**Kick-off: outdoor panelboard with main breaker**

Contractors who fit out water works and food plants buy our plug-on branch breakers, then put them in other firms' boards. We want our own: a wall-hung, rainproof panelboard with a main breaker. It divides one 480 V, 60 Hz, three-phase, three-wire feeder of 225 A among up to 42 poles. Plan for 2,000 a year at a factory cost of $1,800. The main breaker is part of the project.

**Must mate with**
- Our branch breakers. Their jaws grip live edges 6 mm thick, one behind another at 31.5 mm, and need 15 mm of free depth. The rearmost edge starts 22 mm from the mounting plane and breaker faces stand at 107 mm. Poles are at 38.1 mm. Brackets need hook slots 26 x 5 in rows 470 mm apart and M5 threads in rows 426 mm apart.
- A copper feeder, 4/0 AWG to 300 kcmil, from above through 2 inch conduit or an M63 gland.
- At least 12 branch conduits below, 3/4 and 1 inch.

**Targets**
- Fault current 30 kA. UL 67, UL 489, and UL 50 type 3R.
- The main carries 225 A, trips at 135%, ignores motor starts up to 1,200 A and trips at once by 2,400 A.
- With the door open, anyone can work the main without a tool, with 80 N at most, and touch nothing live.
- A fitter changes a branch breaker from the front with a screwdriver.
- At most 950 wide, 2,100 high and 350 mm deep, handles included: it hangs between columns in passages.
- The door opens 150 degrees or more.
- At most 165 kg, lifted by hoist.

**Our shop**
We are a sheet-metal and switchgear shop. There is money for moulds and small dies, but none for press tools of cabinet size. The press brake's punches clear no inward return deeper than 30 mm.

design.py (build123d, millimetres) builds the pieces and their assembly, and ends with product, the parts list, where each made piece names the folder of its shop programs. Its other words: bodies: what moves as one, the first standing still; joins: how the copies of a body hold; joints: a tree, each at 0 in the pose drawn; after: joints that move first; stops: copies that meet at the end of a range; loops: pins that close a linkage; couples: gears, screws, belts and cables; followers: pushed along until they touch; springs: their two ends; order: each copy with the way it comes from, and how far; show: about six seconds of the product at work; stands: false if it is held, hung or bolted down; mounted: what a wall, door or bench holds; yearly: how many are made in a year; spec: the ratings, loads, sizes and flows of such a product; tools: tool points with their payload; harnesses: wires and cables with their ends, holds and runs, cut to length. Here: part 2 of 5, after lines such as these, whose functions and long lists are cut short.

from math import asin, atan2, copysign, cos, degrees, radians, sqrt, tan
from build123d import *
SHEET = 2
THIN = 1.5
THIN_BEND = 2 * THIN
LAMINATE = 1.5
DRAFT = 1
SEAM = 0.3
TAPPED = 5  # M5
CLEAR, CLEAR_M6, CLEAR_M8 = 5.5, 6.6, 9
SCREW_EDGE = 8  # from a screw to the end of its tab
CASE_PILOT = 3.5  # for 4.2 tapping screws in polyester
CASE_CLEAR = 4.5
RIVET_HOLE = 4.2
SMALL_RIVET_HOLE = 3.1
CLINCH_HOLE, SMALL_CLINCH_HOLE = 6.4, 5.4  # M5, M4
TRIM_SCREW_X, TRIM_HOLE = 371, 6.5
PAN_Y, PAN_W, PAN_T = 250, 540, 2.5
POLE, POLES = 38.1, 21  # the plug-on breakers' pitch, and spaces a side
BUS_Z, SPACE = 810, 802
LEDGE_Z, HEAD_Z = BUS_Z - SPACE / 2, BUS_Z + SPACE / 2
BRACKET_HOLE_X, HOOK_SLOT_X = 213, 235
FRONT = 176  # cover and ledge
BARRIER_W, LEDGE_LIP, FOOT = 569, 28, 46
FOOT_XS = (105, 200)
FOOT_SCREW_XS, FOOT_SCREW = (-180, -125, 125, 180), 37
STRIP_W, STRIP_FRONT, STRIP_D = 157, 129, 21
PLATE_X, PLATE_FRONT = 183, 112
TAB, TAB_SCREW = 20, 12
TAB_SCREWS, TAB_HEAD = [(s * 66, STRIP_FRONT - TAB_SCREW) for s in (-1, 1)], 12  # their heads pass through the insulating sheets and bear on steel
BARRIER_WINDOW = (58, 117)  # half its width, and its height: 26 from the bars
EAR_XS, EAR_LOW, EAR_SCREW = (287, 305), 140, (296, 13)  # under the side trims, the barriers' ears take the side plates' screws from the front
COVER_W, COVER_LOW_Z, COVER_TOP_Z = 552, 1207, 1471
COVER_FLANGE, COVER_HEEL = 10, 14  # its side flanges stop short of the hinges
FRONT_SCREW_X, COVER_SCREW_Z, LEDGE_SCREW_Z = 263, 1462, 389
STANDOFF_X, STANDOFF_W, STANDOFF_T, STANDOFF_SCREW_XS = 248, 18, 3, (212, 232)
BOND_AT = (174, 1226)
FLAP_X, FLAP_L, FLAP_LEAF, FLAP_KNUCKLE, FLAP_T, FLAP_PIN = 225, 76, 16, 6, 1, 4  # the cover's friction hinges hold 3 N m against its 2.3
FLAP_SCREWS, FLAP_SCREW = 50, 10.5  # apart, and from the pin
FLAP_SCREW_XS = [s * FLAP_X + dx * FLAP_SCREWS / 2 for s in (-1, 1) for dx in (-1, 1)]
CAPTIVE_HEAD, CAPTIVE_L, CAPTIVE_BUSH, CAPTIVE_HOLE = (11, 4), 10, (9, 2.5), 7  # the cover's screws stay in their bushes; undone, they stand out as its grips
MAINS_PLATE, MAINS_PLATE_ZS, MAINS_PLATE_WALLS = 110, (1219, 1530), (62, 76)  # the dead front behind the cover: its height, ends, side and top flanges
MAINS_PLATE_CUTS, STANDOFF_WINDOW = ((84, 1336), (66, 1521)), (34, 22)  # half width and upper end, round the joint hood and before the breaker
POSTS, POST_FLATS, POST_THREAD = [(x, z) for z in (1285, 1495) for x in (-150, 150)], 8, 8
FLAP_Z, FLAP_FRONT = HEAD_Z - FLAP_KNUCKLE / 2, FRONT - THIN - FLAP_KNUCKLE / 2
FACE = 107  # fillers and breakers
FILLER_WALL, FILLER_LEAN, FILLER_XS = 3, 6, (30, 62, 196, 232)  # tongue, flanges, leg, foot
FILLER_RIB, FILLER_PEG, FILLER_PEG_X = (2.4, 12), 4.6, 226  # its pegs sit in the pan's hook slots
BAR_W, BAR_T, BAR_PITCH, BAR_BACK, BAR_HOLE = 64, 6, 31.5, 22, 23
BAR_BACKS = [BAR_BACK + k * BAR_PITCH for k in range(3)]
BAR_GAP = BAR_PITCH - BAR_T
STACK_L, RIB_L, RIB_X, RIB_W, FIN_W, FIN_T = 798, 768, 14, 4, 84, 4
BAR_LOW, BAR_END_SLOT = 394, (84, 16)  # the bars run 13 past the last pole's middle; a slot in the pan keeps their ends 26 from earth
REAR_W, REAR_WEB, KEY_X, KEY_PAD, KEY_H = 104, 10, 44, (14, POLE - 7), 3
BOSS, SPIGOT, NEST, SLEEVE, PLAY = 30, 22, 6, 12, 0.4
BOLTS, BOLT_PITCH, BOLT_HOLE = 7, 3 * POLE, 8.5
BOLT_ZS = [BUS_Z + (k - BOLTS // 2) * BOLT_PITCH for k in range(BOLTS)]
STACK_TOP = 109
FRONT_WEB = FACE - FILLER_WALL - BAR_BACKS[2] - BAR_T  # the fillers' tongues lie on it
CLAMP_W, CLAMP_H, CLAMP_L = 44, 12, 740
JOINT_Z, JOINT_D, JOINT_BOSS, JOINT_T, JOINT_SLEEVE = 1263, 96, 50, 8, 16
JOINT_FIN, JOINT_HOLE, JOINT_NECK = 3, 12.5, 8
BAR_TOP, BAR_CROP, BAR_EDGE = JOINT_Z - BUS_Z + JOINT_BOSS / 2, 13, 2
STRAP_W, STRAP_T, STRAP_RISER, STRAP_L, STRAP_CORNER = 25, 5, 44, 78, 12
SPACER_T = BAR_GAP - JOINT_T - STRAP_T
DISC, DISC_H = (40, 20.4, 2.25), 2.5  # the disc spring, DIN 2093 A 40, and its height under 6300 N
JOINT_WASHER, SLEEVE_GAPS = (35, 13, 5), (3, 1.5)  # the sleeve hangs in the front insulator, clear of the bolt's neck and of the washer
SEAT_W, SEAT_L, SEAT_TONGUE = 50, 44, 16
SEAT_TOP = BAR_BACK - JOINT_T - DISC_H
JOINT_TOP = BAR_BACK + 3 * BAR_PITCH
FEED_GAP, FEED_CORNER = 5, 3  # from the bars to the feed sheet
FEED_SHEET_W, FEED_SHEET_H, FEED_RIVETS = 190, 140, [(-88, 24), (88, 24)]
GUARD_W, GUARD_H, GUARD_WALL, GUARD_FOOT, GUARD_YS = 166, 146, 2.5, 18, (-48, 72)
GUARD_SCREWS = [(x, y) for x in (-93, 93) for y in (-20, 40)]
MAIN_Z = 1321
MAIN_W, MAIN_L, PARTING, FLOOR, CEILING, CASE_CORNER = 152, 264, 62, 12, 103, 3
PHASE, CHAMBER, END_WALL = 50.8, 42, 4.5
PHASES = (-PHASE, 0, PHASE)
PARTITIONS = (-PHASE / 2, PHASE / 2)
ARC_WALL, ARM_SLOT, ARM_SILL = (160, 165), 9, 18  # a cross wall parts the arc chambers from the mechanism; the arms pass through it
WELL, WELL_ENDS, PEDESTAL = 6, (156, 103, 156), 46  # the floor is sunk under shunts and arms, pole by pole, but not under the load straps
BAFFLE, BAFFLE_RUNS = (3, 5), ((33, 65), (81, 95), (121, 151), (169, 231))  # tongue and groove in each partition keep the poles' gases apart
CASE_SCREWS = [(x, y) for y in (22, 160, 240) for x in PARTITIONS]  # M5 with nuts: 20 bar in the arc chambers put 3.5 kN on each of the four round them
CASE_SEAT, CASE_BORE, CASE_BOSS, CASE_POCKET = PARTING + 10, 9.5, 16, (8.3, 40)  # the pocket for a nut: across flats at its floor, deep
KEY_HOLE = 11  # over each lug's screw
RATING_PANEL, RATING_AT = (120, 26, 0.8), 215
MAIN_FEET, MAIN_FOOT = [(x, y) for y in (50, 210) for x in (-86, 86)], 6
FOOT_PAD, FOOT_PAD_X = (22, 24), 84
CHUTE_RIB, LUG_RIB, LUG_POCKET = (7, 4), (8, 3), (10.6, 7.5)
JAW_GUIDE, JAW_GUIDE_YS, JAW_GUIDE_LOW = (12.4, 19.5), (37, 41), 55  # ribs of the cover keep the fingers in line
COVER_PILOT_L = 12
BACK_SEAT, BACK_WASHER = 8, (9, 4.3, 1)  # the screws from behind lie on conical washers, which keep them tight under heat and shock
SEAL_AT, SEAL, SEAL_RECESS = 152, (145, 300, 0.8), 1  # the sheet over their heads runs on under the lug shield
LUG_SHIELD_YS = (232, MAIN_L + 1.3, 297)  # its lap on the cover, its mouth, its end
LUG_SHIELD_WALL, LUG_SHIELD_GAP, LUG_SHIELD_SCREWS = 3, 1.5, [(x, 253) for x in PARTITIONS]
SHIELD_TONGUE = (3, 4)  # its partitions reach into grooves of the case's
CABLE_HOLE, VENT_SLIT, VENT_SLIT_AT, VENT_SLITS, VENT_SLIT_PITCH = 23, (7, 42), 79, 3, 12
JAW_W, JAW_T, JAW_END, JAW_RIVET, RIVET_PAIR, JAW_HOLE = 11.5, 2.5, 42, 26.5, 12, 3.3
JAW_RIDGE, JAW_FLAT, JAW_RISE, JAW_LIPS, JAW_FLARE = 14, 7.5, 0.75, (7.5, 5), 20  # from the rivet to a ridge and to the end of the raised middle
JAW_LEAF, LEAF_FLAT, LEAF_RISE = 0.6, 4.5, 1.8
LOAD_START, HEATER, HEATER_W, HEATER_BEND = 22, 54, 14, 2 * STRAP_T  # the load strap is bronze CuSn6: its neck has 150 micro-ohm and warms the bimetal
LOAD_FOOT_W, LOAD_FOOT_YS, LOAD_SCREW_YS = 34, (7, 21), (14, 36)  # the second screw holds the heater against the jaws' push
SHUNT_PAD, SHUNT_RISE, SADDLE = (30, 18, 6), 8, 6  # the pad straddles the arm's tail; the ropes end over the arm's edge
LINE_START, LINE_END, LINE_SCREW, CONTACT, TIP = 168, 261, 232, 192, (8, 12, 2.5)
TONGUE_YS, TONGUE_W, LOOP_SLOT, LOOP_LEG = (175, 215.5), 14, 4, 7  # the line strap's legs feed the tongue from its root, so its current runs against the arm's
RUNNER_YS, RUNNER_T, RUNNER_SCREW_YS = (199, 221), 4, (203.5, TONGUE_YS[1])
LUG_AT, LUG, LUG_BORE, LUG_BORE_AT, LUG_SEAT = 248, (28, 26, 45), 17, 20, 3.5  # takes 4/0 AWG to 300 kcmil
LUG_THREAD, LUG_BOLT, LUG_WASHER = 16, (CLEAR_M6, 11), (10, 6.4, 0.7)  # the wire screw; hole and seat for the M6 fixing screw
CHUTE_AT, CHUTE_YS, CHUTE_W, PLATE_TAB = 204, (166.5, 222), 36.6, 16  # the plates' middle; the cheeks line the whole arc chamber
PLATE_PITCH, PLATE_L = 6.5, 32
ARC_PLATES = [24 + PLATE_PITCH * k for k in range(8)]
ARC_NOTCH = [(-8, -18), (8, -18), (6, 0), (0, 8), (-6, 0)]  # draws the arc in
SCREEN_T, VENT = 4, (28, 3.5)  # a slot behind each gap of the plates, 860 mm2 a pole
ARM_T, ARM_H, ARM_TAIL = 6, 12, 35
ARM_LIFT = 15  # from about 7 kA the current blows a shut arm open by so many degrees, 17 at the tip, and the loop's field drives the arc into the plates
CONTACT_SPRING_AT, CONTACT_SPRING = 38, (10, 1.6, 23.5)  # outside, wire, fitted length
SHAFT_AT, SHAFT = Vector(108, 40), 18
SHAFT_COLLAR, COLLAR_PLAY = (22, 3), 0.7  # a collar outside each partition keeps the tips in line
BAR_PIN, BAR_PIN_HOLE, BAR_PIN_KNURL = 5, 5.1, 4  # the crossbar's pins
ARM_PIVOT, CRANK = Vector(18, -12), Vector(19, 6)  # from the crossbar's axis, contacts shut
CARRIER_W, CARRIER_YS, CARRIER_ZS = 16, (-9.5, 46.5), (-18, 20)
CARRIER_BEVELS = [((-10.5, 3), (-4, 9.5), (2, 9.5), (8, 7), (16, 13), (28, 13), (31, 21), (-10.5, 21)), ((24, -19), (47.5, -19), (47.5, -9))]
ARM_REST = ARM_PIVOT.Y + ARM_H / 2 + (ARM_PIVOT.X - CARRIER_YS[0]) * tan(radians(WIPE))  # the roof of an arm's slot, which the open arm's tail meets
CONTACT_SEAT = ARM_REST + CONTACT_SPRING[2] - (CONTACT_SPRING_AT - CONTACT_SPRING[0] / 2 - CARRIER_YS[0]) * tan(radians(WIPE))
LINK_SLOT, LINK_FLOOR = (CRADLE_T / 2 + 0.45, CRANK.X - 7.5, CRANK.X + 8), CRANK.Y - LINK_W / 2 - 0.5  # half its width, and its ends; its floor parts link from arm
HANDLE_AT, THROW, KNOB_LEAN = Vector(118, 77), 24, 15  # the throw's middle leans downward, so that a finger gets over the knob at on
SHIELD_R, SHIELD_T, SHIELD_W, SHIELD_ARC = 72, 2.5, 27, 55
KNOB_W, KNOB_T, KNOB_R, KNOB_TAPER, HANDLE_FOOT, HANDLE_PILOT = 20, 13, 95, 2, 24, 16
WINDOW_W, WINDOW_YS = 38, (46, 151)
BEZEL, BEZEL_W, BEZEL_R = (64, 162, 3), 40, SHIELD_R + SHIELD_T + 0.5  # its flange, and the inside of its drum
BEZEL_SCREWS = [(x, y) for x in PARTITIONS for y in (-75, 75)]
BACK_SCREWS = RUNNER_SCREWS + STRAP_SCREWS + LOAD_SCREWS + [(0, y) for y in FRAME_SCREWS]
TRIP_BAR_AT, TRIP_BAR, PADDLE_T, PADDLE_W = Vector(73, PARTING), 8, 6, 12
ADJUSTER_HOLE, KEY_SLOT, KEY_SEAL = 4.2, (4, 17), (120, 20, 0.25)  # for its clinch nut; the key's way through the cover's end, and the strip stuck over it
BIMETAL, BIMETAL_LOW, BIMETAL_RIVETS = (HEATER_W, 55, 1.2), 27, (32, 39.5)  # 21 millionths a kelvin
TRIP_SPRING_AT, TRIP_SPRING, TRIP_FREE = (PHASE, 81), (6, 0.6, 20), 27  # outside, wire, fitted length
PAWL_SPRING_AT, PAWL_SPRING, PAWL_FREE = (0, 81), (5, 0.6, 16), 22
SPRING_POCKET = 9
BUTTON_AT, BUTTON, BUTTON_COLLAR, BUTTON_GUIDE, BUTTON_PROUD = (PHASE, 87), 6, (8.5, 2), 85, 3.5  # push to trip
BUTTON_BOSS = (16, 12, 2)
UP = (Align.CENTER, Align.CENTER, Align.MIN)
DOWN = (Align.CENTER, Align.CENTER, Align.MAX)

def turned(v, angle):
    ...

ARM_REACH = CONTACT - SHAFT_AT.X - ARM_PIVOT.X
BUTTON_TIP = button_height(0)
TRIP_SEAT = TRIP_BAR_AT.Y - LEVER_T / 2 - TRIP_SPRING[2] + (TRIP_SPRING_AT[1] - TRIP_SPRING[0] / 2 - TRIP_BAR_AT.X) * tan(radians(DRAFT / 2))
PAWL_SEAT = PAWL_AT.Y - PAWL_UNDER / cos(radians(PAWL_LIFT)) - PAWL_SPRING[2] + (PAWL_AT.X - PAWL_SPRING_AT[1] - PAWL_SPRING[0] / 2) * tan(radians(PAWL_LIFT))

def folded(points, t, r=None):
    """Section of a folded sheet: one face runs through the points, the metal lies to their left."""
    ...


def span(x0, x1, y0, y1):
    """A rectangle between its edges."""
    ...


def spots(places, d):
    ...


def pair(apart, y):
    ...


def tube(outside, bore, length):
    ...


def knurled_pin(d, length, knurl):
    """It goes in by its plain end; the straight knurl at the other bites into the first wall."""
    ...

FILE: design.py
def barrier_wall(top):
    """What both barriers have: two feet, a window round the bars, and holes for the centre strip and an insulating sheet."""
    with BuildPart() as wall:
        extrude(Plane.XZ * span(0, BARRIER_W / 2, THIN_BEND + 1, top), -THIN)
        extrude(Plane.XZ * span(0, EAR_XS[1], EAR_LOW, top), -THIN)
        extrude(Plane.YZ.offset(FOOT_XS[0]) * folded([(0, FOOT), (0, 0), (FOOT, 0)], THIN), FOOT_XS[1] - FOOT_XS[0])
        mirror(about=Plane.YZ)
        extrude(Plane.XZ * span(-BARRIER_WINDOW[0], BARRIER_WINDOW[0], 0, BARRIER_WINDOW[1]), -THIN, mode=Mode.SUBTRACT)
        extrude(spots([(x, FOOT_SCREW) for x in FOOT_SCREW_XS], CLEAR), THIN, mode=Mode.SUBTRACT)
        for places, d in ((TAB_SCREWS, CLEAR), (FEED_RIVETS, RIVET_HOLE)):
            extrude(Plane.XZ * spots(places, d), -THIN, mode=Mode.SUBTRACT)
    return wall.part


def barrier_lip():
    return folded([(LEDGE_LIP, FRONT), (0, FRONT), (0, EAR_LOW)], THIN)


def make_end_barrier():
    with BuildPart() as barrier:
        add(barrier_wall(FRONT - THIN_BEND))
        extrude(Plane.YZ * barrier_lip(), EAR_XS[1], both=True)
        extrude(spots(pair(2 * FRONT_SCREW_X, LEDGE_Z - LEDGE_SCREW_Z), CLEAR), FRONT, mode=Mode.SUBTRACT)
        extrude(spots(pair(2 * EAR_SCREW[0], EAR_SCREW[1]), CLINCH_HOLE), FRONT, mode=Mode.SUBTRACT)
    return barrier.part


def make_head_barrier():
    with BuildPart() as barrier:
        add(barrier_wall(FLAP_FRONT - 1))
        for x in (-EAR_XS[1], EAR_XS[0]):
            extrude(Plane.YZ.offset(x) * barrier_lip(), EAR_XS[1] - EAR_XS[0])
        extrude(spots(pair(2 * EAR_SCREW[0], EAR_SCREW[1]), CLINCH_HOLE), FRONT, mode=Mode.SUBTRACT)
        extrude(Plane.XZ * spots([(x, FLAP_FRONT - FLAP_SCREW) for x in FLAP_SCREW_XS], SMALL_CLINCH_HOLE), -THIN, mode=Mode.SUBTRACT)
    return barrier.part


def make_end_sheet():
    with BuildPart() as sheet:
        with BuildSketch():
            add(span(-FEED_SHEET_W / 2, FEED_SHEET_W / 2, 1, FEED_SHEET_H))
            add(spots(TAB_SCREWS, TAB_HEAD), mode=Mode.SUBTRACT)
            add(spots(FEED_RIVETS, RIVET_HOLE), mode=Mode.SUBTRACT)
        extrude(amount=LAMINATE)
    return sheet.part


def make_feed_sheet():
    with BuildPart() as sheet:
        add(make_end_sheet())
        with BuildSketch():  # straddles the bars
            RectangleRounded(BAR_W + 2 * FEED_GAP, 2 * (BAR_BACKS[2] + BAR_T + FEED_GAP), FEED_CORNER)
        extrude(amount=LAMINATE, mode=Mode.SUBTRACT)
    return sheet.part


def make_standoff():
    top = FRONT - THIN
    toe, tip = STANDOFF_SCREW_XS[0] - SCREW_EDGE - STANDOFF_X, FRONT_SCREW_X + STANDOFF_W / 2 - STANDOFF_X
    with BuildPart() as standoff:
        extrude(Plane.XZ * folded([(toe, 0), (0, 0), (0, top - STANDOFF_T), (tip, top - STANDOFF_T)], STANDOFF_T), STANDOFF_W / 2, both=True)
        extrude(spots([(x - STANDOFF_X, 0) for x in STANDOFF_SCREW_XS], CLEAR), STANDOFF_T, mode=Mode.SUBTRACT)
        extrude(spots([(FRONT_SCREW_X - STANDOFF_X, 0)], CLINCH_HOLE), top, mode=Mode.SUBTRACT)
    return standoff.part


def make_centre_strip():
    x, y = STRIP_W / 2, SPACE / 2
    with BuildPart() as strip:
        extrude(Plane.XZ * folded([(x, -STRIP_D), (x, 0), (-x, 0), (-x, -STRIP_D)], THIN), y - THIN_BEND - SEAM, both=True)
        extrude(Plane.YZ * folded([(y, -TAB), (y, 0), (-y, 0), (-y, -TAB)], THIN), x - THIN_BEND - SEAM, both=True)
        with BuildSketch(Plane.XZ):  # its tabs keep clear of the barriers' windows
            add(span(-BARRIER_WINDOW[0], BARRIER_WINDOW[0], -TAB, BARRIER_WINDOW[1] - STRIP_FRONT))
            add(spots([(p[0], -TAB_SCREW) for p in TAB_SCREWS], CLINCH_HOLE))
        extrude(amount=SPACE, both=True, mode=Mode.SUBTRACT)
    return strip.part


def make_side_plate():
    """With the side trim off, two screws free it, and the branch breakers' and fillers' screws lie open."""
    width, lip, rise, screw = BARRIER_W / 2 - PLATE_X, EAR_XS[1] - PLATE_X, FRONT - PLATE_FRONT, SPACE / 2 + EAR_SCREW[1]
    with BuildPart() as plate:
        extrude(Plane.XZ * folded([(0, -THIN), (width, -THIN), (width, rise), (lip, rise)], THIN), SPACE / 2 - 0.5, both=True)
        with BuildSketch(Plane.XY.offset(rise)):
            add(span(EAR_XS[0] - PLATE_X, lip, -screw - SCREW_EDGE - 1, screw + SCREW_EDGE + 1))
            add(spots([(EAR_SCREW[0] - PLATE_X, s * screw) for s in (-1, 1)], TRIM_HOLE), mode=Mode.SUBTRACT)
        extrude(amount=THIN)
    return plate.part


def make_mains_plate():
    """Shuts off feed and gutters while the mains cover is open: only the breaker's face, with handle and trip button, the joint hood and two stand-offs show through it."""
    x, (low, top), (side, head) = BARRIER_W / 2, (z - MAIN_Z for z in MAINS_PLATE_ZS), MAINS_PLATE_WALLS
    with BuildPart() as plate:
        extrude(Plane.XZ.offset(-low) * folded([(-x, side), (-x, 0), (x, 0), (x, side)], THIN), low - top + THIN_BEND + SEAM)
        extrude(Plane.YZ * folded([(low, 0), (top, 0), (top, head)], THIN), x - THIN_BEND - SEAM, both=True)
        with BuildSketch(Plane.XY.shift_origin((0, -MAIN_Z))):
            for half, end in MAINS_PLATE_CUTS:
                add(span(-half, half, HEAD_Z, end))
            with Locations(*pair(2 * (STANDOFF_X - 2 * STANDOFF_T) + STANDOFF_WINDOW[0], COVER_SCREW_Z)):
                RectangleRounded(*STANDOFF_WINDOW, THIN)
            add(spots(POSTS, CLEAR))
        extrude(amount=THIN, mode=Mode.SUBTRACT)
    return plate.part


def make_mains_cover():
    x, height = COVER_W / 2, COVER_TOP_Z - COVER_LOW_Z
    with BuildPart() as cover:
        extrude(Plane.XZ.offset(-height) * folded([(x, -COVER_FLANGE), (x, THIN), (-x, THIN), (-x, -COVER_FLANGE)], THIN), height - COVER_HEEL)
        extrude(span(THIN_BEND + 1 - x, x - THIN_BEND - 1, 0, height), THIN)
        extrude(span(-x, x, 0, COVER_HEEL - THIN), THIN)
        extrude(spots(pair(2 * FRONT_SCREW_X, COVER_SCREW_Z - COVER_LOW_Z), CAPTIVE_HOLE), THIN, mode=Mode.SUBTRACT)
        extrude(spots([(BOND_AT[0], BOND_AT[1] - COVER_LOW_Z)], CLEAR_M6), THIN, mode=Mode.SUBTRACT)
    return cover.part


def filler_outline(start, floor):
    """The filler's face, leg and foot from the front, and all that lies behind them."""
    _, _, leg, foot = FILLER_XS
    with BuildSketch() as outline:
        Polygon((start, floor), (foot, floor), (foot, FILLER_WALL), (leg + FILLER_LEAN, FILLER_WALL), (leg, FACE), (start, FACE), align=None)
        fillet(outline.vertices().sort_by_distance((leg, FACE))[0], 1.5 * FILLER_WALL)
        fillet(outline.vertices().sort_by_distance((leg + FILLER_LEAN, FILLER_WALL))[0], FILLER_WALL / 2)
    return outline.sketch


def filler_over(spaces, pegs):
    """Closes so many breaker spaces; its pegs lie so many spaces from its middle."""
    tongue, flange, leg, foot = FILLER_XS
    (rib, depth), half, under, inside = FILLER_RIB, spaces * POLE / 2 - 0.2, FACE - FILLER_WALL, leg - FILLER_WALL
    with BuildSketch() as hollow:
        Polygon((0, 0), (inside + FILLER_LEAN, 0), (inside, under), (0, under), align=None)
    with BuildSketch(Plane.XZ) as below_ribs:  # they ramp up from the tongue
        add(hollow.sketch)
        Polygon((flange, under), (flange + depth, under - depth), (leg, under - depth), (leg, under), align=None, mode=Mode.SUBTRACT)
        fillet(below_ribs.vertices().filter_by_position(Axis.Y, 1, FACE).filter_by_position(Axis.X, 1, foot), FILLER_WALL / 2)
    with BuildPart() as pocket:  # between a flange and the middle rib
        extrude(Plane.XY.offset(under) * span(0, foot, rib / 2, half - rib), -2 * depth, taper=-DRAFT)
        extrude(Plane.XZ * hollow.sketch, half, both=True, mode=Mode.INTERSECT)
        fillet(pocket.edges().filter_by_position(Axis.Z, under - 1.5 * depth, FACE).filter_by_position(Axis.X, 1, foot), FILLER_WALL / 2)
    with BuildPart() as filler:
        extrude(Plane.XZ * filler_outline(tongue, 0), half, both=True)
        extrude(Plane.XY.offset(FACE) * span(0, 2 * foot, -half, half), -FACE, taper=DRAFT, mode=Mode.INTERSECT)
        extrude(below_ribs.sketch, half, both=True, mode=Mode.SUBTRACT)
        add(pocket.part, mode=Mode.SUBTRACT)
        mirror(pocket.part, about=Plane.XZ, mode=Mode.SUBTRACT)
        extrude(spots([(FILLER_PEG_X, k * POLE) for k in pegs], FILLER_PEG), -PAN_T, taper=DRAFT)
        extrude(spots([(BRACKET_HOLE_X, 0)], CLEAR), FILLER_WALL, mode=Mode.SUBTRACT)
    return filler.part


def make_filler():
    return filler_over(3, (-1, 1))


def make_narrow_filler():
    return filler_over(1, (0,))


def flap_leaf(knuckles, lie):
    """Half of a bought friction hinge along X, in four knuckles."""
    r, length = FLAP_KNUCKLE / 2, FLAP_L / 4
    with BuildPart() as leaf:
        extrude(Plane.YZ * lie(r + 0.3), FLAP_L / 2, both=True)
        for k in knuckles:
            with BuildSketch(Plane.YZ.offset((k - 2) * length + 0.05)):
                Circle(r)
                add(lie(0))
            extrude(amount=length - 0.1)
    return leaf.part


def make_cover_hinge_fixed():
    r = FLAP_KNUCKLE / 2
    with BuildPart() as leaf:
        add(flap_leaf((0, 3), lambda start: span(r - FLAP_T, r, -start, -FLAP_LEAF)))
        Cylinder(FLAP_PIN / 2, FLAP_L - 0.1, rotation=(0, 90, 0))
        extrude(Plane.XZ * spots(pair(FLAP_SCREWS, -FLAP_SCREW), CASE_CLEAR), r, both=True, mode=Mode.SUBTRACT)
    return leaf.part


def make_cover_hinge_moving():
    r = FLAP_KNUCKLE / 2
    with BuildPart() as leaf:
        add(flap_leaf((1, 2), lambda start: span(start, FLAP_LEAF, r - FLAP_T, r)))
        Cylinder(FLAP_PIN / 2 + 0.05, FLAP_L, rotation=(0, 90, 0), mode=Mode.SUBTRACT)
    return leaf.part


def make_cover_screw():
    head, high = CAPTIVE_HEAD
    return pan_head(TAPPED, CAPTIVE_L, head, high, (0.5, TAPPED - 1))


def make_screw_bush():
    outside, high = CAPTIVE_BUSH
    with BuildPart() as bush:
        Cylinder(outside / 2, high, align=UP)
        Cylinder(CAPTIVE_HOLE / 2, THIN - 0.1, align=DOWN)
        Hole(TAPPED / 2 + 0.05)
    return bush.part


def make_plate_post():
    with BuildPart() as post:
        with BuildSketch():
            RegularPolygon(POST_FLATS / 2, 6, major_radius=False)
        extrude(amount=MAINS_PLATE)
        Cylinder(TAPPED / 2, POST_THREAD, align=DOWN)
        with Locations((0, 0, MAINS_PLATE)):
            Hole(TAPPED / 2, POST_THREAD + 2)
    return post.part


# ======== Bus stack
def bolt_spots(d):
    return spots([(0, z - BUS_Z) for z in BOLT_ZS], d)


def ribbed(low, web, high, socket, spigot):
    """Two ribs and a boss at each bolt, drafted both ways from the web. A spigot passes through the bar into the next socket."""
    with BuildPart() as ribs:
        for end in (low, high):
            for x in (-RIB_X, RIB_X):
                extrude(Plane.XY.offset(web) * span(x - RIB_W / 2, x + RIB_W / 2, -RIB_L / 2, RIB_L / 2), end - web, taper=DRAFT)
            extrude(Plane.XY.offset(web) * bolt_spots(BOSS), end - web, taper=DRAFT)
        if spigot:
            extrude(Plane.XY.offset(high) * bolt_spots(SPIGOT), BAR_T + NEST - PLAY, taper=DRAFT)
        if socket:
            extrude(Plane.XY.offset(low) * bolt_spots(SPIGOT + PLAY), NEST, taper=DRAFT, mode=Mode.SUBTRACT)
        extrude(Plane.XY.offset(low) * bolt_spots(SLEEVE + 1), high - low + BAR_T + NEST, taper=DRAFT / 2, mode=Mode.SUBTRACT)
    return ribs.part


def web_plate(width, top):
    with BuildPart() as web:
        extrude(Plane.XY.offset(top - FIN_T) * span(-width / 2, width / 2, -STACK_L / 2, STACK_L / 2), FIN_T, taper=DRAFT)
        extrude(Plane.XY.offset(top - FIN_T) * bolt_spots(BOSS - 2), FIN_T, mode=Mode.SUBTRACT)
    return web.part


def make_rear_insulator():
    with BuildPart() as insulator:
        add(web_plate(REAR_W, REAR_WEB))
        add(ribbed(0, REAR_WEB - FIN_T, BAR_BACK, socket=False, spigot=True))
        with BuildSketch(Plane.XY.offset(REAR_WEB - FIN_T)):
            with GridLocations(REAR_W - RIB_W, 0, 2, 1):
                Rectangle(RIB_W, STACK_L)
        extrude(amount=FIN_T - REAR_WEB, taper=DRAFT)
        with BuildSketch(Plane.XY.offset(REAR_WEB)):  # the breakers' shrouds key between these pads
            with GridLocations(2 * KEY_X, POLE, 2, POLES):
                Rectangle(*KEY_PAD)
        extrude(amount=KEY_H, taper=DRAFT)
    return insulator.part


def make_middle_insulator():
    with BuildPart() as insulator:
        add(web_plate(FIN_W, (BAR_GAP + FIN_T) / 2))
        add(ribbed(0, (BAR_GAP - FIN_T) / 2, BAR_GAP, socket=True, spigot=True))
    return insulator.part


def make_front_insulator():
    with BuildPart() as insulator:
        add(web_plate(FIN_W, FRONT_WEB))
        add(ribbed(0, FRONT_WEB - FIN_T, STACK_TOP - BAR_BACKS[2] - BAR_T, socket=True, spigot=False))
    return insulator.part


def make_bus_bar():
    with BuildPart() as bar:
        with BuildSketch(Plane.XZ.offset(BAR_LOW)) as section:
            Rectangle(BAR_W, BAR_T, align=(Align.CENTER, Align.MIN))
            fillet(section.vertices(), BAR_EDGE)  # leads the jaws on
        extrude(amount=-BAR_LOW - BAR_TOP)
        with BuildSketch():  # cropped corners keep their distance from the next phase's strap
            Polygon((BAR_W / 2, BAR_TOP - BAR_CROP), (BAR_W / 2, BAR_TOP), (BAR_W / 2 - BAR_CROP, BAR_TOP), align=None)
            mirror(about=Plane.YZ)
        extrude(amount=BAR_T, both=True, mode=Mode.SUBTRACT)
        extrude(bolt_spots(BAR_HOLE), BAR_T, mode=Mode.SUBTRACT)
        extrude(spots([(0, JOINT_Z - BUS_Z)], BAR_HOLE), BAR_T, mode=Mode.SUBTRACT)
    return bar.part


def make_front_sheet():
    with BuildPart() as sheet:
        Box(FIN_W, RIB_L, LAMINATE, align=UP)
        extrude(bolt_spots(CLEAR_M8), LAMINATE, mode=Mode.SUBTRACT)
    return sheet.part


def make_stack_clamp():
    x = CLAMP_W / 2
    with BuildPart() as clamp:
        extrude(Plane.XZ * folded([(-x, CLAMP_H), (-x, 0), (x, 0), (x, CLAMP_H)], SHEET), CLAMP_L / 2, both=True)
        with GridLocations(0, BOLT_PITCH, 1, BOLTS):
            Box(BOLT_HOLE, BOLT_HOLE, SHEET, align=UP, mode=Mode.SUBTRACT)
    return clamp.part


def make_stack_sleeve():
    return tube(SLEEVE, BOLT_HOLE, STACK_TOP - 1)


# ======== Feed joint
def make_joint_bracket():
    x = SEAT_W / 2
    with BuildPart() as bracket:
        extrude(Plane.XZ * folded([(x, 0), (x, SEAT_TOP), (-x, SEAT_TOP), (-x, 0)], SHEET), SEAT_L / 2, both=True)
        with Locations(*pair(SEAT_W - SHEET, 0)):  # tongues in the pan keep the bolt from turning
            Box(SHEET, SEAT_TONGUE, 2 * PAN_T, align=DOWN)
        Box(JOINT_HOLE, JOINT_HOLE, SEAT_TOP, align=UP, mode=Mode.SUBTRACT)
    return bracket.part


def make_joint_cap():
    fin, boss, rim, bore = (JOINT_T - JOINT_FIN) / 2, JOINT_BOSS / 2, JOINT_D / 2, JOINT_SLEEVE / 2
    with BuildPart() as cap:
        with BuildSketch(Plane.XZ):
            Polygon(((SPIGOT + PLAY) / 2, 0), (boss, 0), (boss + 0.1, fin), (rim, fin), (rim - 0.1, JOINT_T - fin), (boss + 0.1, JOINT_T - fin),
                    (boss, JOINT_T), (bore + 0.45, JOINT_T), (bore + 0.5, NEST), (SPIGOT / 2, NEST), align=None)
        revolve(axis=Axis.Z)
    return cap.part


def make_joint_insulator():
    reach = BAR_PITCH - JOINT_T + NEST - PLAY
    with BuildPart() as insulator:
        add(make_joint_cap())
        with BuildSketch(Plane.XZ):
            Polygon((JOINT_SLEEVE / 2 + 0.45, JOINT_T), (SPIGOT / 2 + 0.2, JOINT_T), (SPIGOT / 2 - 0.2, JOINT_T + reach),
                    (JOINT_SLEEVE / 2 + 0.15, JOINT_T + reach), align=None)
        revolve(axis=Axis.Z)
    return insulator.part


def make_joint_spacer():
    return tube(JOINT_BOSS, BAR_HOLE, SPACER_T)


def make_joint_sleeve():
    return tube(JOINT_SLEEVE, JOINT_HOLE, JOINT_TOP - SEAT_TOP + SHEET - JOINT_NECK + DISC_H - sum(SLEEVE_GAPS))


def make_straight_strap():
    with BuildPart() as strap:
        with BuildSketch():
            Circle(JOINT_BOSS / 2)
            add(span(-STRAP_W / 2, STRAP_W / 2, 0, STRAP_L))
            Circle(BAR_HOLE / 2, mode=Mode.SUBTRACT)
        extrude(amount=STRAP_T / 2, both=True)
    return strap.part


def make_offset_strap():
    """Serves the rear bar; turned over, the front one."""
    low, riser = -STRAP_T / 2, STRAP_RISER + STRAP_T
    section = [(0, low), (riser, low), (riser, low + BAR_PITCH), (STRAP_L, low + BAR_PITCH)]
    with BuildPart() as strap:
        with BuildSketch() as pad:
            Circle(JOINT_BOSS / 2)
            add(span(-PHASE - STRAP_W / 2, 0, -STRAP_W / 2, STRAP_W / 2))
            fillet(pad.vertices().group_by(Axis.X)[0].sort_by(Axis.Y)[0], STRAP_CORNER)
            Circle(BAR_HOLE / 2, mode=Mode.SUBTRACT)
        extrude(amount=STRAP_T / 2, both=True)
        extrude(Plane.YZ.offset(-PHASE) * folded(section, STRAP_T), STRAP_W / 2, both=True)
    return strap.part


def make_joint_hood():
    x, (low, high) = GUARD_W / 2, GUARD_YS
    with BuildPart() as hood:
        with BuildSketch(Plane.XZ) as hat:
            Trapezoid(GUARD_W, GUARD_H, 90 - DRAFT, align=(Align.CENTER, Align.MIN))
            Rectangle(GUARD_W + 2 * GUARD_FOOT, GUARD_WALL, align=(Align.CENTER, Align.MIN))
            fillet(hat.vertices().filter_by_position(Axis.X, -x, x).filter_by_position(Axis.Y, 1, GUARD_H + 1), GUARD_WALL)
        extrude(amount=high, both=True)
        extrude(span(-GUARD_W, GUARD_W, low, high), GUARD_H, taper=DRAFT, mode=Mode.INTERSECT)
        with BuildPart(mode=Mode.SUBTRACT) as hollow:
            extrude(span(GUARD_WALL - x, x - GUARD_WALL, low - 10, high - GUARD_WALL), GUARD_H - GUARD_WALL, taper=DRAFT)
            fillet(hollow.edges().filter_by_position(Axis.Z, 1, GUARD_H), GUARD_WALL / 2)
        with BuildPart(mode=Mode.SUBTRACT) as window:  # over the breaker
            extrude(span(2 * GUARD_WALL - x, x - 2 * GUARD_WALL, 0, high + 10), FACE + 1, taper=DRAFT)
            fillet(window.edges().filter_by(Axis.Y).group_by(Axis.Z)[-1], GUARD_WALL / 2)
        extrude(spots(GUARD_SCREWS, CLEAR), GUARD_WALL, mode=Mode.SUBTRACT)
    return hood.part


# ======== Main breaker: case
def case_block(to):
    """The case's outside from the parting to a height; it narrows all the way from the pan to the face."""
    with BuildPart() as block:
        with BuildSketch(Plane.XY.offset(PARTING)):
            RectangleRounded(MAIN_W, MAIN_L, CASE_CORNER, align=(Align.CENTER, Align.MIN))
        extrude(amount=to - PARTING, taper=DRAFT if to > PARTING else -DRAFT)
    return block.part


def case_half(outside, inside):
    """For each pole a room for its mechanism and an arc chamber, open at the lug, from the parting to a floor; ribs for the vent screens and bosses for the screws."""
    parting, floor, (tongue, reach) = Plane.XY.offset(PARTING), Plane.XY.offset(inside), SHIELD_TONGUE
    with BuildPart() as half:
        add(case_block(outside))
        for x in PHASES:
            for start, end in ((END_WALL, ARC_WALL[0]), (ARC_WALL[1], MAIN_L + 5)):
                extrude(parting * span(x - CHAMBER / 2, x + CHAMBER / 2, start, end), inside - PARTING, taper=DRAFT, mode=Mode.SUBTRACT)
            extrude(parting * span(x - STRAP_W / 2 - 1, x + STRAP_W / 2 + 1, -5, 10), STRAP_T / 2 + 1, both=True, taper=5, mode=Mode.SUBTRACT)  # the blade's way in
        for x in PARTITIONS:  # grooves for the lug shield
            extrude(parting * span(x - tongue / 2 - 0.7, x + tongue / 2 + 0.7, MAIN_L - reach - 0.7, MAIN_L + 5), inside - PARTING, taper=DRAFT / 2, mode=Mode.SUBTRACT)
        with BuildSketch(floor):
            with Locations(*[(x, CHUTE_YS[1] + SCREEN_T + CHUTE_RIB[1] / 2 + 0.1) for x in PHASES]):
                with GridLocations(CHAMBER - 4, 0, 2, 1):
                    Rectangle(*CHUTE_RIB)
        extrude(amount=PARTING - inside, taper=DRAFT / 2)
        extrude(floor * spots(CASE_SCREWS, CASE_BOSS), PARTING - inside, taper=DRAFT)
        extrude(Plane.YZ * spots([TRIP_BAR_AT], TRIP_BAR + 0.2), PHASE, both=True, mode=Mode.SUBTRACT)  # half of the trip bar's journals
    return half.part


def baffles(play):
    """The cover's tongues on the partitions; with play, the base's grooves for them."""
    width, depth = BAFFLE
    with BuildPart() as ribs:
        for x in PARTITIONS:
            for start, end in BAFFLE_RUNS:
                extrude(Plane.XY.offset(PARTING) * span(x - width / 2 - play, x + width / 2 + play, start - play, end + play), -depth - play, taper=DRAFT)
    return ribs.part


def make_breaker_base():
    r, floor, sunk = SHAFT / 2 + 0.1, Plane.XY.offset(FLOOR), Plane.XY.offset(FLOOR - WELL)
    with BuildPart() as base:
        add(case_half(0, FLOOR))
        with BuildSketch(Plane.YZ):  # the crossbar's journals
            with Locations(SHAFT_AT):
                Circle(r)
                Polygon((-r, 0), (r, 0), (r + 0.4, PARTING - SHAFT_AT.Y), (-r - 0.4, PARTING - SHAFT_AT.Y), align=None)
        extrude(amount=PHASE, both=True, mode=Mode.SUBTRACT)
        add(baffles(0.2), mode=Mode.SUBTRACT)
        for x in PHASES:
            extrude(Plane.XY.offset(PARTING) * span(x - ARM_SLOT / 2, x + ARM_SLOT / 2, ARC_WALL[0] - 5, ARC_WALL[1] + 5), ARM_SILL - PARTING, taper=DRAFT / 2,
                    mode=Mode.SUBTRACT)
        with BuildSketch(floor):
            for x, end in zip(PHASES, WELL_ENDS):
                with Locations((x, LOAD_FOOT_YS[1])):
                    RectangleRounded(LOAD_FOOT_W + 1, end - LOAD_FOOT_YS[1], CASE_CORNER, align=(Align.CENTER, Align.MIN))
                with Locations((x, 0)):
                    RectangleRounded(HEATER_W, PEDESTAL, CASE_CORNER, align=(Align.CENTER, Align.MIN), mode=Mode.SUBTRACT)
        extrude(amount=-WELL, taper=3 * DRAFT, mode=Mode.SUBTRACT)
        with BuildSketch():
            with Locations(*[(copysign(FOOT_PAD_X, x), y) for x, y in MAIN_FEET]):
                RectangleRounded(*FOOT_PAD, CASE_CORNER)
        extrude(amount=MAIN_FOOT, taper=DRAFT)
        extrude(spots(MAIN_FEET, CLEAR), MAIN_FOOT, mode=Mode.SUBTRACT)
        with BuildSketch(floor):  # ribs keep each lug from turning
            with Locations(*[(x, LUG_AT) for x in PHASES]):
                with GridLocations(LUG[0] + PLAY + LUG_RIB[0], LUG[1] - 2 * LUG_RIB[1], 2, 2):
                    Rectangle(*LUG_RIB)
        extrude(amount=STRAP_T + LUG_BORE_AT, taper=DRAFT / 2)
        for at, (outside, _, _), seat in ((TRIP_SPRING_AT, TRIP_SPRING, TRIP_SEAT), (PAWL_SPRING_AT, PAWL_SPRING, PAWL_SEAT)):
            extrude(sunk * spots([at], outside + 5.5), seat + SPRING_POCKET - FLOOR + WELL, taper=DRAFT)
            extrude(Plane.XY.offset(seat + SPRING_POCKET) * spots([at], outside + 0.9), -SPRING_POCKET, taper=DRAFT, mode=Mode.SUBTRACT)
        with BuildSketch(Plane.XY.offset(CASE_POCKET[1])):  # the case's nuts go in from behind
            with Locations(*CASE_SCREWS):
                RegularPolygon(CASE_POCKET[0] / 2, 6, major_radius=False)
        extrude(amount=-CASE_POCKET[1], taper=-DRAFT / 2, mode=Mode.SUBTRACT)
        extrude(Plane.XY.offset(PARTING) * spots(CASE_SCREWS, CLEAR + 0.4), CASE_POCKET[1] - PARTING, taper=DRAFT / 2, mode=Mode.SUBTRACT)
        with BuildSketch(floor):  # pockets hold the lugs' nuts
            with Locations(*[(x, LUG_AT) for x in PHASES]):
                RegularPolygon(LUG_POCKET[0] / 2, 6, major_radius=False)
        extrude(amount=-LUG_POCKET[1], taper=DRAFT, mode=Mode.SUBTRACT)
        extrude(spots(BACK_SCREWS, CASE_CLEAR), FLOOR, mode=Mode.SUBTRACT)
        extrude(spots(BACK_SCREWS, CASE_BORE), BACK_SEAT, taper=DRAFT, mode=Mode.SUBTRACT)
        with Locations((0, SEAL_AT)):
            Box(SEAL[0] + 1, SEAL[1] + 1, SEAL_RECESS, align=UP, mode=Mode.SUBTRACT)
    return base.part


def cover_pilots():
    """For the screws of bezel and lug shield."""
    return [(x, HANDLE_AT.X + y) for x, y in BEZEL_SCREWS] + LUG_SHIELD_SCREWS

def make_breaker_cover():
    wall, face, parting, ceiling = FACE - CEILING, *(Plane.XY.offset(z) for z in (FACE, PARTING, CEILING))
    with BuildPart() as cover:
        add(case_half(FACE, CEILING))
        fillet(cover.edges().group_by(Axis.Z)[-1], CASE_CORNER / 2)
        add(baffles(0))
        with BuildSketch(parting):  # tongues close the notches over the crossbar
            with Locations(*[(x, SHAFT_AT.X) for x in PARTITIONS]):
                Rectangle(PHASE - CHAMBER, SHAFT + 0.5)
        extrude(amount=SHAFT_AT.Y + SHAFT / 2 + 0.1 - PARTING, taper=DRAFT)
        extrude(ceiling * span(-WINDOW_W / 2, WINDOW_W / 2, *WINDOW_YS), wall, taper=DRAFT, mode=Mode.SUBTRACT)
        for x in PHASES:
            extrude(parting * span(x - KEY_SLOT[0] / 2, x + KEY_SLOT[0] / 2, -5, 10), KEY_SLOT[1], taper=DRAFT, mode=Mode.SUBTRACT)
            for s in (-1, 1):
                for end, low in ((JAW_GUIDE[1], JAW_GUIDE_LOW), (PHASE / 2 - 2, PARTING)):
                    extrude(ceiling * span(x + s * JAW_GUIDE[0], x + s * end, *JAW_GUIDE_YS), low - CEILING, taper=DRAFT / 2)
        with BuildSketch(face):
            with Locations((0, RATING_AT)):
                RectangleRounded(*RATING_PANEL[:2], CASE_CORNER)
        extrude(amount=-RATING_PANEL[2], mode=Mode.SUBTRACT)
        extrude(face * spots(cover_pilots(), CASE_PILOT), -COVER_PILOT_L, mode=Mode.SUBTRACT)
        extrude(face * spots([(x, LUG_AT) for x in PHASES], KEY_HOLE), -wall, taper=DRAFT, mode=Mode.SUBTRACT)
        with BuildSketch(ceiling):  # guides the trip button
            with Locations(BUTTON_AT):
                RectangleRounded(*BUTTON_BOSS)
        extrude(amount=BUTTON_GUIDE - CEILING, taper=DRAFT)
        extrude(Plane.XY.offset(BUTTON_GUIDE) * spots([BUTTON_AT], BUTTON + 0.6), FACE - BUTTON_GUIDE, taper=DRAFT / 2, mode=Mode.SUBTRACT)
        extrude(face * spots(CASE_SCREWS, CASE_BORE), CASE_SEAT - FACE, taper=DRAFT / 2, mode=Mode.SUBTRACT)
        extrude(parting * spots(CASE_SCREWS, CLEAR), CASE_SEAT - PARTING, mode=Mode.SUBTRACT)
    return cover.part


def across_shield(y):
    """A plane across the lug shield, whose normal points toward the breaker."""
    return Plane.XZ.offset(-y)


def lug_shield_block(inset=0):
    """Its outside, which narrows from the lap's edge to the end."""
    lap, _, end = LUG_SHIELD_YS
    top = FACE + LUG_SHIELD_WALL + (LUG_SHIELD_SCREWS[0][1] - lap) * tan(radians(DRAFT / 2))
    with BuildPart() as block:
        with BuildSketch(across_shield(lap)) as outline:
            add(span(-MAIN_W / 2 - 1, MAIN_W / 2 + 1, LUG_SHIELD_GAP, top))
            fillet(outline.vertices(), LUG_SHIELD_WALL / 2)
        extrude(amount=lap - end + inset, taper=DRAFT / 2)
    return block.part


def make_lug_shield():
    """A closed cup that keeps fingers from the lugs, which stay live with the breaker off, and leads each pole's gas upward, away from the pan.
    The cables are threaded through it; it then slides down under its two loosened screws."""
    (lap, mouth, end), wall, (tongue, reach) = LUG_SHIELD_YS, LUG_SHIELD_WALL, SHIELD_TONGUE
    shoulder = mouth - FACE * tan(radians(DRAFT))
    with BuildPart() as shield:
        add(lug_shield_block())
        with BuildSketch(Plane.YZ):  # it laps over the breaker's cover
            Polygon((0, 0), (mouth, 0), (shoulder, FACE), (0, FACE + shoulder * tan(radians(DRAFT / 2))), align=None)
        extrude(amount=MAIN_W, both=True, mode=Mode.SUBTRACT)
        with BuildSketch(across_shield(lap)):  # a room for each phase
            with Locations(*[(x, (LUG_SHIELD_GAP + FACE) / 2) for x in PHASES]):
                RectangleRounded(CHAMBER + 3, FACE - LUG_SHIELD_GAP - 2 * wall, wall)
        extrude(amount=lap - end + wall, taper=DRAFT / 2, mode=Mode.SUBTRACT)
        for x in PARTITIONS:
            extrude(across_shield(mouth) * span(x - tongue / 2, x + tongue / 2, FLOOR + PLAY, CEILING - PLAY), mouth - MAIN_L + reach, taper=DRAFT)
        with BuildSketch(across_shield(end)):
            with Locations(*[(x, FLOOR + STRAP_T + LUG_BORE_AT) for x in PHASES]):
                Circle(CABLE_HOLE / 2)
            with Locations(*[(x, VENT_SLIT_AT) for x in PHASES]):
                with GridLocations(VENT_SLIT_PITCH, 0, VENT_SLITS, 1):
                    SlotOverall(*VENT_SLIT[::-1], rotation=90)
        extrude(amount=wall, taper=DRAFT, mode=Mode.SUBTRACT)
        with BuildSketch(Plane.XY.offset(FACE)):
            with Locations(*LUG_SHIELD_SCREWS):
                Circle(CASE_CLEAR / 2)
                Polygon((CASE_CLEAR / 2, 0), (-CASE_CLEAR / 2, 0), (-CASE_CLEAR / 2 - 1, lap - end), (CASE_CLEAR / 2 + 1, lap - end), align=None)
        extrude(amount=2 * wall, mode=Mode.SUBTRACT)
    return shield.part


def make_handle_bezel():
    """A drum that goes on over the handle, whose throw the ends of its slot limit."""
    (width, length, wall), face = BEZEL, Plane.XY.offset(FACE - HANDLE_AT.Y)
    flank = [turned(Vector(KNOB_T / 2, SHIELD_R) + turned(Vector(0, up), KNOB_TAPER), -THROW) for up in (0, 20)]
    slot = [turned(p, KNOB_LEAN) for p in flank + [Vector(-p.X, p.Y) for p in flank[::-1]]]
    with BuildPart() as bezel:
        with BuildSketch(face):
            RectangleRounded(width, length, 5)
            add(spots(BEZEL_SCREWS, CASE_CLEAR), mode=Mode.SUBTRACT)
        extrude(amount=wall)
        for skin, mode in ((wall, Mode.ADD), (0, Mode.SUBTRACT)):
            with BuildPart(mode=mode):
                Cylinder(BEZEL_R + skin, width, rotation=(0, 90, 0))
                extrude(face * span(-BEZEL_W / 2 - skin, BEZEL_W / 2 + skin, -length / 2, length / 2), BEZEL_R, taper=1.5 * DRAFT, mode=Mode.INTERSECT)
        with BuildSketch(Plane.YZ):
            Polygon(*[(p.X, p.Y) for p in slot], align=None)
        extrude(amount=KNOB_W / 2 + 0.5, both=True, mode=Mode.SUBTRACT)
    return bezel.part


def make_trip_button():
    """Presses the trip bar's lever, whose spring brings it back."""
    collar, high = BUTTON_COLLAR
    with BuildPart() as button:
        Cylinder(BUTTON / 2, FACE + BUTTON_PROUD - BUTTON_TIP, align=UP)
        fillet(button.edges().filter_by(GeomType.CIRCLE).sort_by(Axis.Z)[-1], 1)
        Sphere(BUTTON / 2)
        with Locations((0, 0, BUTTON_GUIDE - BUTTON_TIP)):
            Cylinder(collar / 2, high, align=DOWN)
    return button.part


def make_screw_seal():
    with BuildPart() as seal:
        Box(*SEAL, align=DOWN)
    return seal.part


def make_calibration_seal():
    with BuildPart() as seal:
        Box(*KEY_SEAL, align=(Align.CENTER, Align.MIN, Align.MIN))
    return seal.part


# ======== Main breaker: current path
def make_line_strap():
    """A U-shaped slot frees the tongue that carries contact and runner."""
    root, end = TONGUE_YS
    with BuildPart() as strap:
        with BuildSketch() as outline:
            add(span(-STRAP_W / 2, STRAP_W / 2, end, LINE_END))
            for r, start, mode in ((TONGUE_W / 2 + LOOP_SLOT + LOOP_LEG, LINE_START, Mode.ADD), (TONGUE_W / 2 + LOOP_SLOT, root, Mode.SUBTRACT), (TONGUE_W / 2, root, Mode.ADD)):
                add(span(-r, r, start, end), mode=mode)
                add(spots([(0, end)], 2 * r), mode=mode)
            fillet([v for v in outline.vertices() if v.Y > end + 1 and abs(v.X) > 1 or v.Y < root - 1], STRAP_T / 2)
            fillet(outline.vertices().filter_by_position(Axis.Y, root - 0.1, root + 0.1), LOOP_SLOT / 2 - 0.1)
        extrude(amount=STRAP_T)
        for places, d in (([(0, y) for y in RUNNER_SCREW_YS], CASE_CLEAR), ([(0, LINE_SCREW)], 4), ([(0, LUG_AT)], LUG_BOLT[0])):  # the middle one is M4
            extrude(spots(places, d), STRAP_T, mode=Mode.SUBTRACT)
    return strap.part


def make_arc_runner():
    """Leads the arc's root off the fixed contact and under the plates; it is also the nut for the tongue's screws."""
    with BuildPart() as runner:
        with BuildSketch() as outline:
            add(span(-TONGUE_W / 2, TONGUE_W / 2, *RUNNER_YS))
            fillet(outline.vertices(), 2)
            add(spots([(0, y) for y in RUNNER_SCREW_YS], 4), mode=Mode.SUBTRACT)  # M4
        extrude(amount=RUNNER_T)
    return runner.part


def make_lug():
    with BuildPart() as lug:
        Box(*LUG, align=UP)
        extrude(Plane.XZ * spots([(0, LUG_BORE_AT)], LUG_BORE), LUG[1], both=True, mode=Mode.SUBTRACT)
        with Locations((0, 0, LUG_BORE_AT)):
            Cylinder(LUG_THREAD / 2, LUG[2], align=UP, mode=Mode.SUBTRACT)
            CounterBoreHole(LUG_BOLT[0] / 2, LUG_BOLT[1] / 2, LUG_BORE_AT - LUG_SEAT)
    return lug.part


def make_contact_tip():
    with BuildPart() as tip:
        Box(*TIP, align=UP)
        fillet(tip.edges().filter_by(Axis.Z), 1)
    return tip.part


def make_contact_arm():
    with BuildPart() as arm:
        with BuildSketch(Plane.YZ) as side:
            add(span(-ARM_TAIL, ARM_REACH + TIP[1] / 2, -ARM_H / 2, ARM_H / 2))
            fillet(side.vertices().group_by(Axis.X)[-1].sort_by(Axis.Y)[-1], ARM_H / 2)
            Circle(BAR_PIN_HOLE / 2, mode=Mode.SUBTRACT)
        extrude(amount=ARM_T / 2, both=True)
    return arm.part


def make_shunt_pad():
    width, height, t = SHUNT_PAD
    with BuildPart() as pad:
        with BuildSketch(Plane.XZ):
            with Locations((0, height / 2 - SADDLE)):
                RectangleRounded(width, height, t / 2)
            Rectangle(ARM_T + 0.1, height, align=(Align.CENTER, Align.MAX), mode=Mode.SUBTRACT)
        extrude(amount=-t)
    return pad.part


def make_load_strap():
    """From the jaws it turns down as the heater, then back under them to a foot, on whose shoulders the shunts are welded."""
    jaw, (toe, shoulder) = PARTING - STRAP_T / 2, LOAD_FOOT_YS
    with BuildPart() as strap:
        section = [(JAW_END, jaw), (HEATER, jaw), (HEATER, FLOOR + STRAP_T), (shoulder, FLOOR + STRAP_T)]
        extrude(Plane.YZ * folded(section, STRAP_T, HEATER_BEND), HEATER_W / 2, both=True)
        extrude(Plane.XY.offset(jaw) * span(-STRAP_W / 2, STRAP_W / 2, LOAD_START, JAW_END), STRAP_T)
        extrude(Plane.XY.offset(FLOOR) * span(-LOAD_FOOT_W / 2, LOAD_FOOT_W / 2, toe, shoulder), STRAP_T)
        fillet(strap.edges().filter_by(Axis.Z).filter_by_position(Axis.Y, toe, JAW_END), STRAP_T / 2 - 1)
        extrude(Plane.XY.offset(jaw) * spots(pair(RIVET_PAIR, JAW_RIVET), JAW_HOLE), STRAP_T, mode=Mode.SUBTRACT)
        extrude(Plane.XY.offset(FLOOR) * spots([(0, y) for y in LOAD_SCREW_YS], 4), STRAP_T, mode=Mode.SUBTRACT)  # M4
        extrude(Plane.XZ.offset(-HEATER) * spots([(0, z) for z in BIMETAL_RIVETS], SMALL_RIVET_HOLE), -STRAP_T, mode=Mode.SUBTRACT)
    return strap.part


def finger_section():
    """From its rivet, with both ridges on z = 0."""
    lip, heel = (Vector(s * JAW_RIDGE, 0) + turned(Vector(s * length, 0), s * JAW_FLARE) for s, length in zip((-1, 1), JAW_LIPS))
    section = folded([lip, (-JAW_RIDGE, 0), (-JAW_FLAT, JAW_RISE), (JAW_FLAT, JAW_RISE), (JAW_RIDGE, 0), heel], JAW_T)
    return Pos(0, -section.bounding_box().min.Y) * section


def make_jaw_finger():
    with BuildPart() as finger:
        extrude(Plane.YZ * finger_section(), JAW_W / 2, both=True)
        extrude(spots([(0, 0)], JAW_HOLE), 2 * JAW_T, mode=Mode.SUBTRACT)
    return finger.part


def make_jaw_spring():
    """Its middle lies under the rivets' heads, its ends on two fingers, over their ridges."""
    reach = finger_section().edges().filter_by(GeomType.CIRCLE).sort_by(Axis.X)[-1].arc_center.X
    with BuildPart() as spring:
        extrude(Plane.YZ * folded([(-reach, 0), (-LEAF_FLAT, LEAF_RISE), (LEAF_FLAT, LEAF_RISE), (reach, 0)], JAW_LEAF, 4 * JAW_LEAF), (RIVET_PAIR + JAW_W) / 2, both=True)
        extrude(spots(pair(RIVET_PAIR, 0), JAW_HOLE), LEAF_RISE + JAW_LEAF, mode=Mode.SUBTRACT)
    return spring.part


def make_arc_plate():
    with BuildPart() as plate:
        with BuildSketch() as outline:
            Rectangle(CHUTE_W, PLATE_L)
            Polygon(*ARC_NOTCH, align=None, mode=Mode.SUBTRACT)
            fillet(outline.vertices(), THIN)
            with Locations(*pair(CHUTE_W, 0)):
                RectangleRounded(2 * LAMINATE, PLATE_TAB, THIN / 3)
        extrude(amount=THIN)
    return plate.part


def make_chute_cheek():
    with BuildPart() as cheek:
        with BuildSketch(Plane.YZ.offset(-LAMINATE / 2)) as outline:
            add(span(CHUTE_YS[0] - CHUTE_AT, CHUTE_YS[1] - CHUTE_AT, 0, CEILING - FLOOR - 0.2))
            fillet(outline.vertices(), LAMINATE)
            with Locations(*[(0, z - FLOOR + THIN / 2) for z in ARC_PLATES]):
                Rectangle(PLATE_TAB - 0.06, THIN + 0.1, mode=Mode.SUBTRACT)  # tight on the tabs' edges
        extrude(amount=LAMINATE)
    return cheek.part


def make_vent_screen():
    gaps = [z + (THIN - PLATE_PITCH) / 2 - FLOOR - STRAP_T for z in (*ARC_PLATES, ARC_PLATES[-1] + PLATE_PITCH)]
    with BuildPart() as screen:
        with BuildSketch():
            RectangleRounded(CHUTE_W + 2 * LAMINATE, CEILING - FLOOR - STRAP_T - 0.2, LAMINATE, align=(Align.CENTER, Align.MIN))
        extrude(amount=SCREEN_T, taper=DRAFT)
        with BuildSketch(Plane.XY.offset(SCREEN_T)):
            with Locations(*[(0, z) for z in gaps]):
                SlotOverall(*VENT)
        extrude(amount=-SCREEN_T, taper=DRAFT, mode=Mode.SUBTRACT)
    return screen.part


# ======== Main breaker: toggle mechanism
def arm_slot(x, more=0):
    """Its roof is flat over the arm's tail, and rises ahead of the pivot as the blown arm does."""
    (back, ahead), (low, high), half = CARRIER_YS, CARRIER_ZS, ARM_T / 2 + 0.45 + more
    roof = ARM_PIVOT + turned(Vector(ahead, ARM_H / 2), ARM_LIFT)
    with BuildPart() as slot:
        extrude(Plane.XY.offset(low) * span(x - half, x + half, back - 5, ahead + 5), high - low, taper=DRAFT / 2)
        with BuildSketch(Plane.YZ):
            with Locations((0, more)):
                Polygon((back - 5, low - 1), (roof.X, low - 1), (roof.X, roof.Y), (roof.X - (roof.Y - ARM_REST) / tan(radians(ARM_LIFT)), ARM_REST), (back - 5, ARM_REST),
                        align=None)
        extrude(amount=MAIN_W, both=True, mode=Mode.INTERSECT)
    return slot.part


def crossbar_moulding():
    with BuildPart() as bar:
        for x in PHASES:
            for z in CARRIER_ZS:
                extrude(span(x - CARRIER_W / 2, x + CARRIER_W / 2, *CARRIER_YS), z, taper=DRAFT)
        with BuildSketch(Plane.YZ):
            for corner in CARRIER_BEVELS:
                Polygon(*corner, align=None)
        extrude(amount=MAIN_W, both=True, mode=Mode.SUBTRACT)
        Cylinder(SHAFT / 2, 2 * PHASE, rotation=(0, 90, 0))
        with BuildSketch():
            with Locations(*pair(2 * (PHASE + COLLAR_PLAY) - CHAMBER + SHAFT_COLLAR[1], SHAFT / 2 - 1)):
                Trapezoid(SHAFT_COLLAR[1], (SHAFT_COLLAR[0] - SHAFT) / 2 + 1, 90 - 5 * DRAFT, align=(Align.CENTER, Align.MIN))
        revolve(axis=Axis.X)
        for x in PHASES:
            add(arm_slot(x), mode=Mode.SUBTRACT)
            extrude(Plane.XY.offset(CARRIER_ZS[0]) * spots([(x, CONTACT_SPRING_AT)], CONTACT_SPRING[0] + 1.2), CONTACT_SEAT - CARRIER_ZS[0], taper=DRAFT / 2,
                    mode=Mode.SUBTRACT)
        extrude(Plane.XY.offset(CARRIER_ZS[1]) * span(-LINK_SLOT[0], *LINK_SLOT), LINK_FLOOR - CARRIER_ZS[1], taper=DRAFT / 2, mode=Mode.SUBTRACT)
    return bar.part


def make_crossbar():
    with BuildPart() as bar:
        add(crossbar_moulding())
        extrude(Plane.YZ * spots([ARM_PIVOT, CRANK], BAR_PIN), MAIN_W, both=True, mode=Mode.SUBTRACT)
    return bar.part


def make_arm_pin():
    return knurled_pin(BAR_PIN, CARRIER_W, BAR_PIN_KNURL)
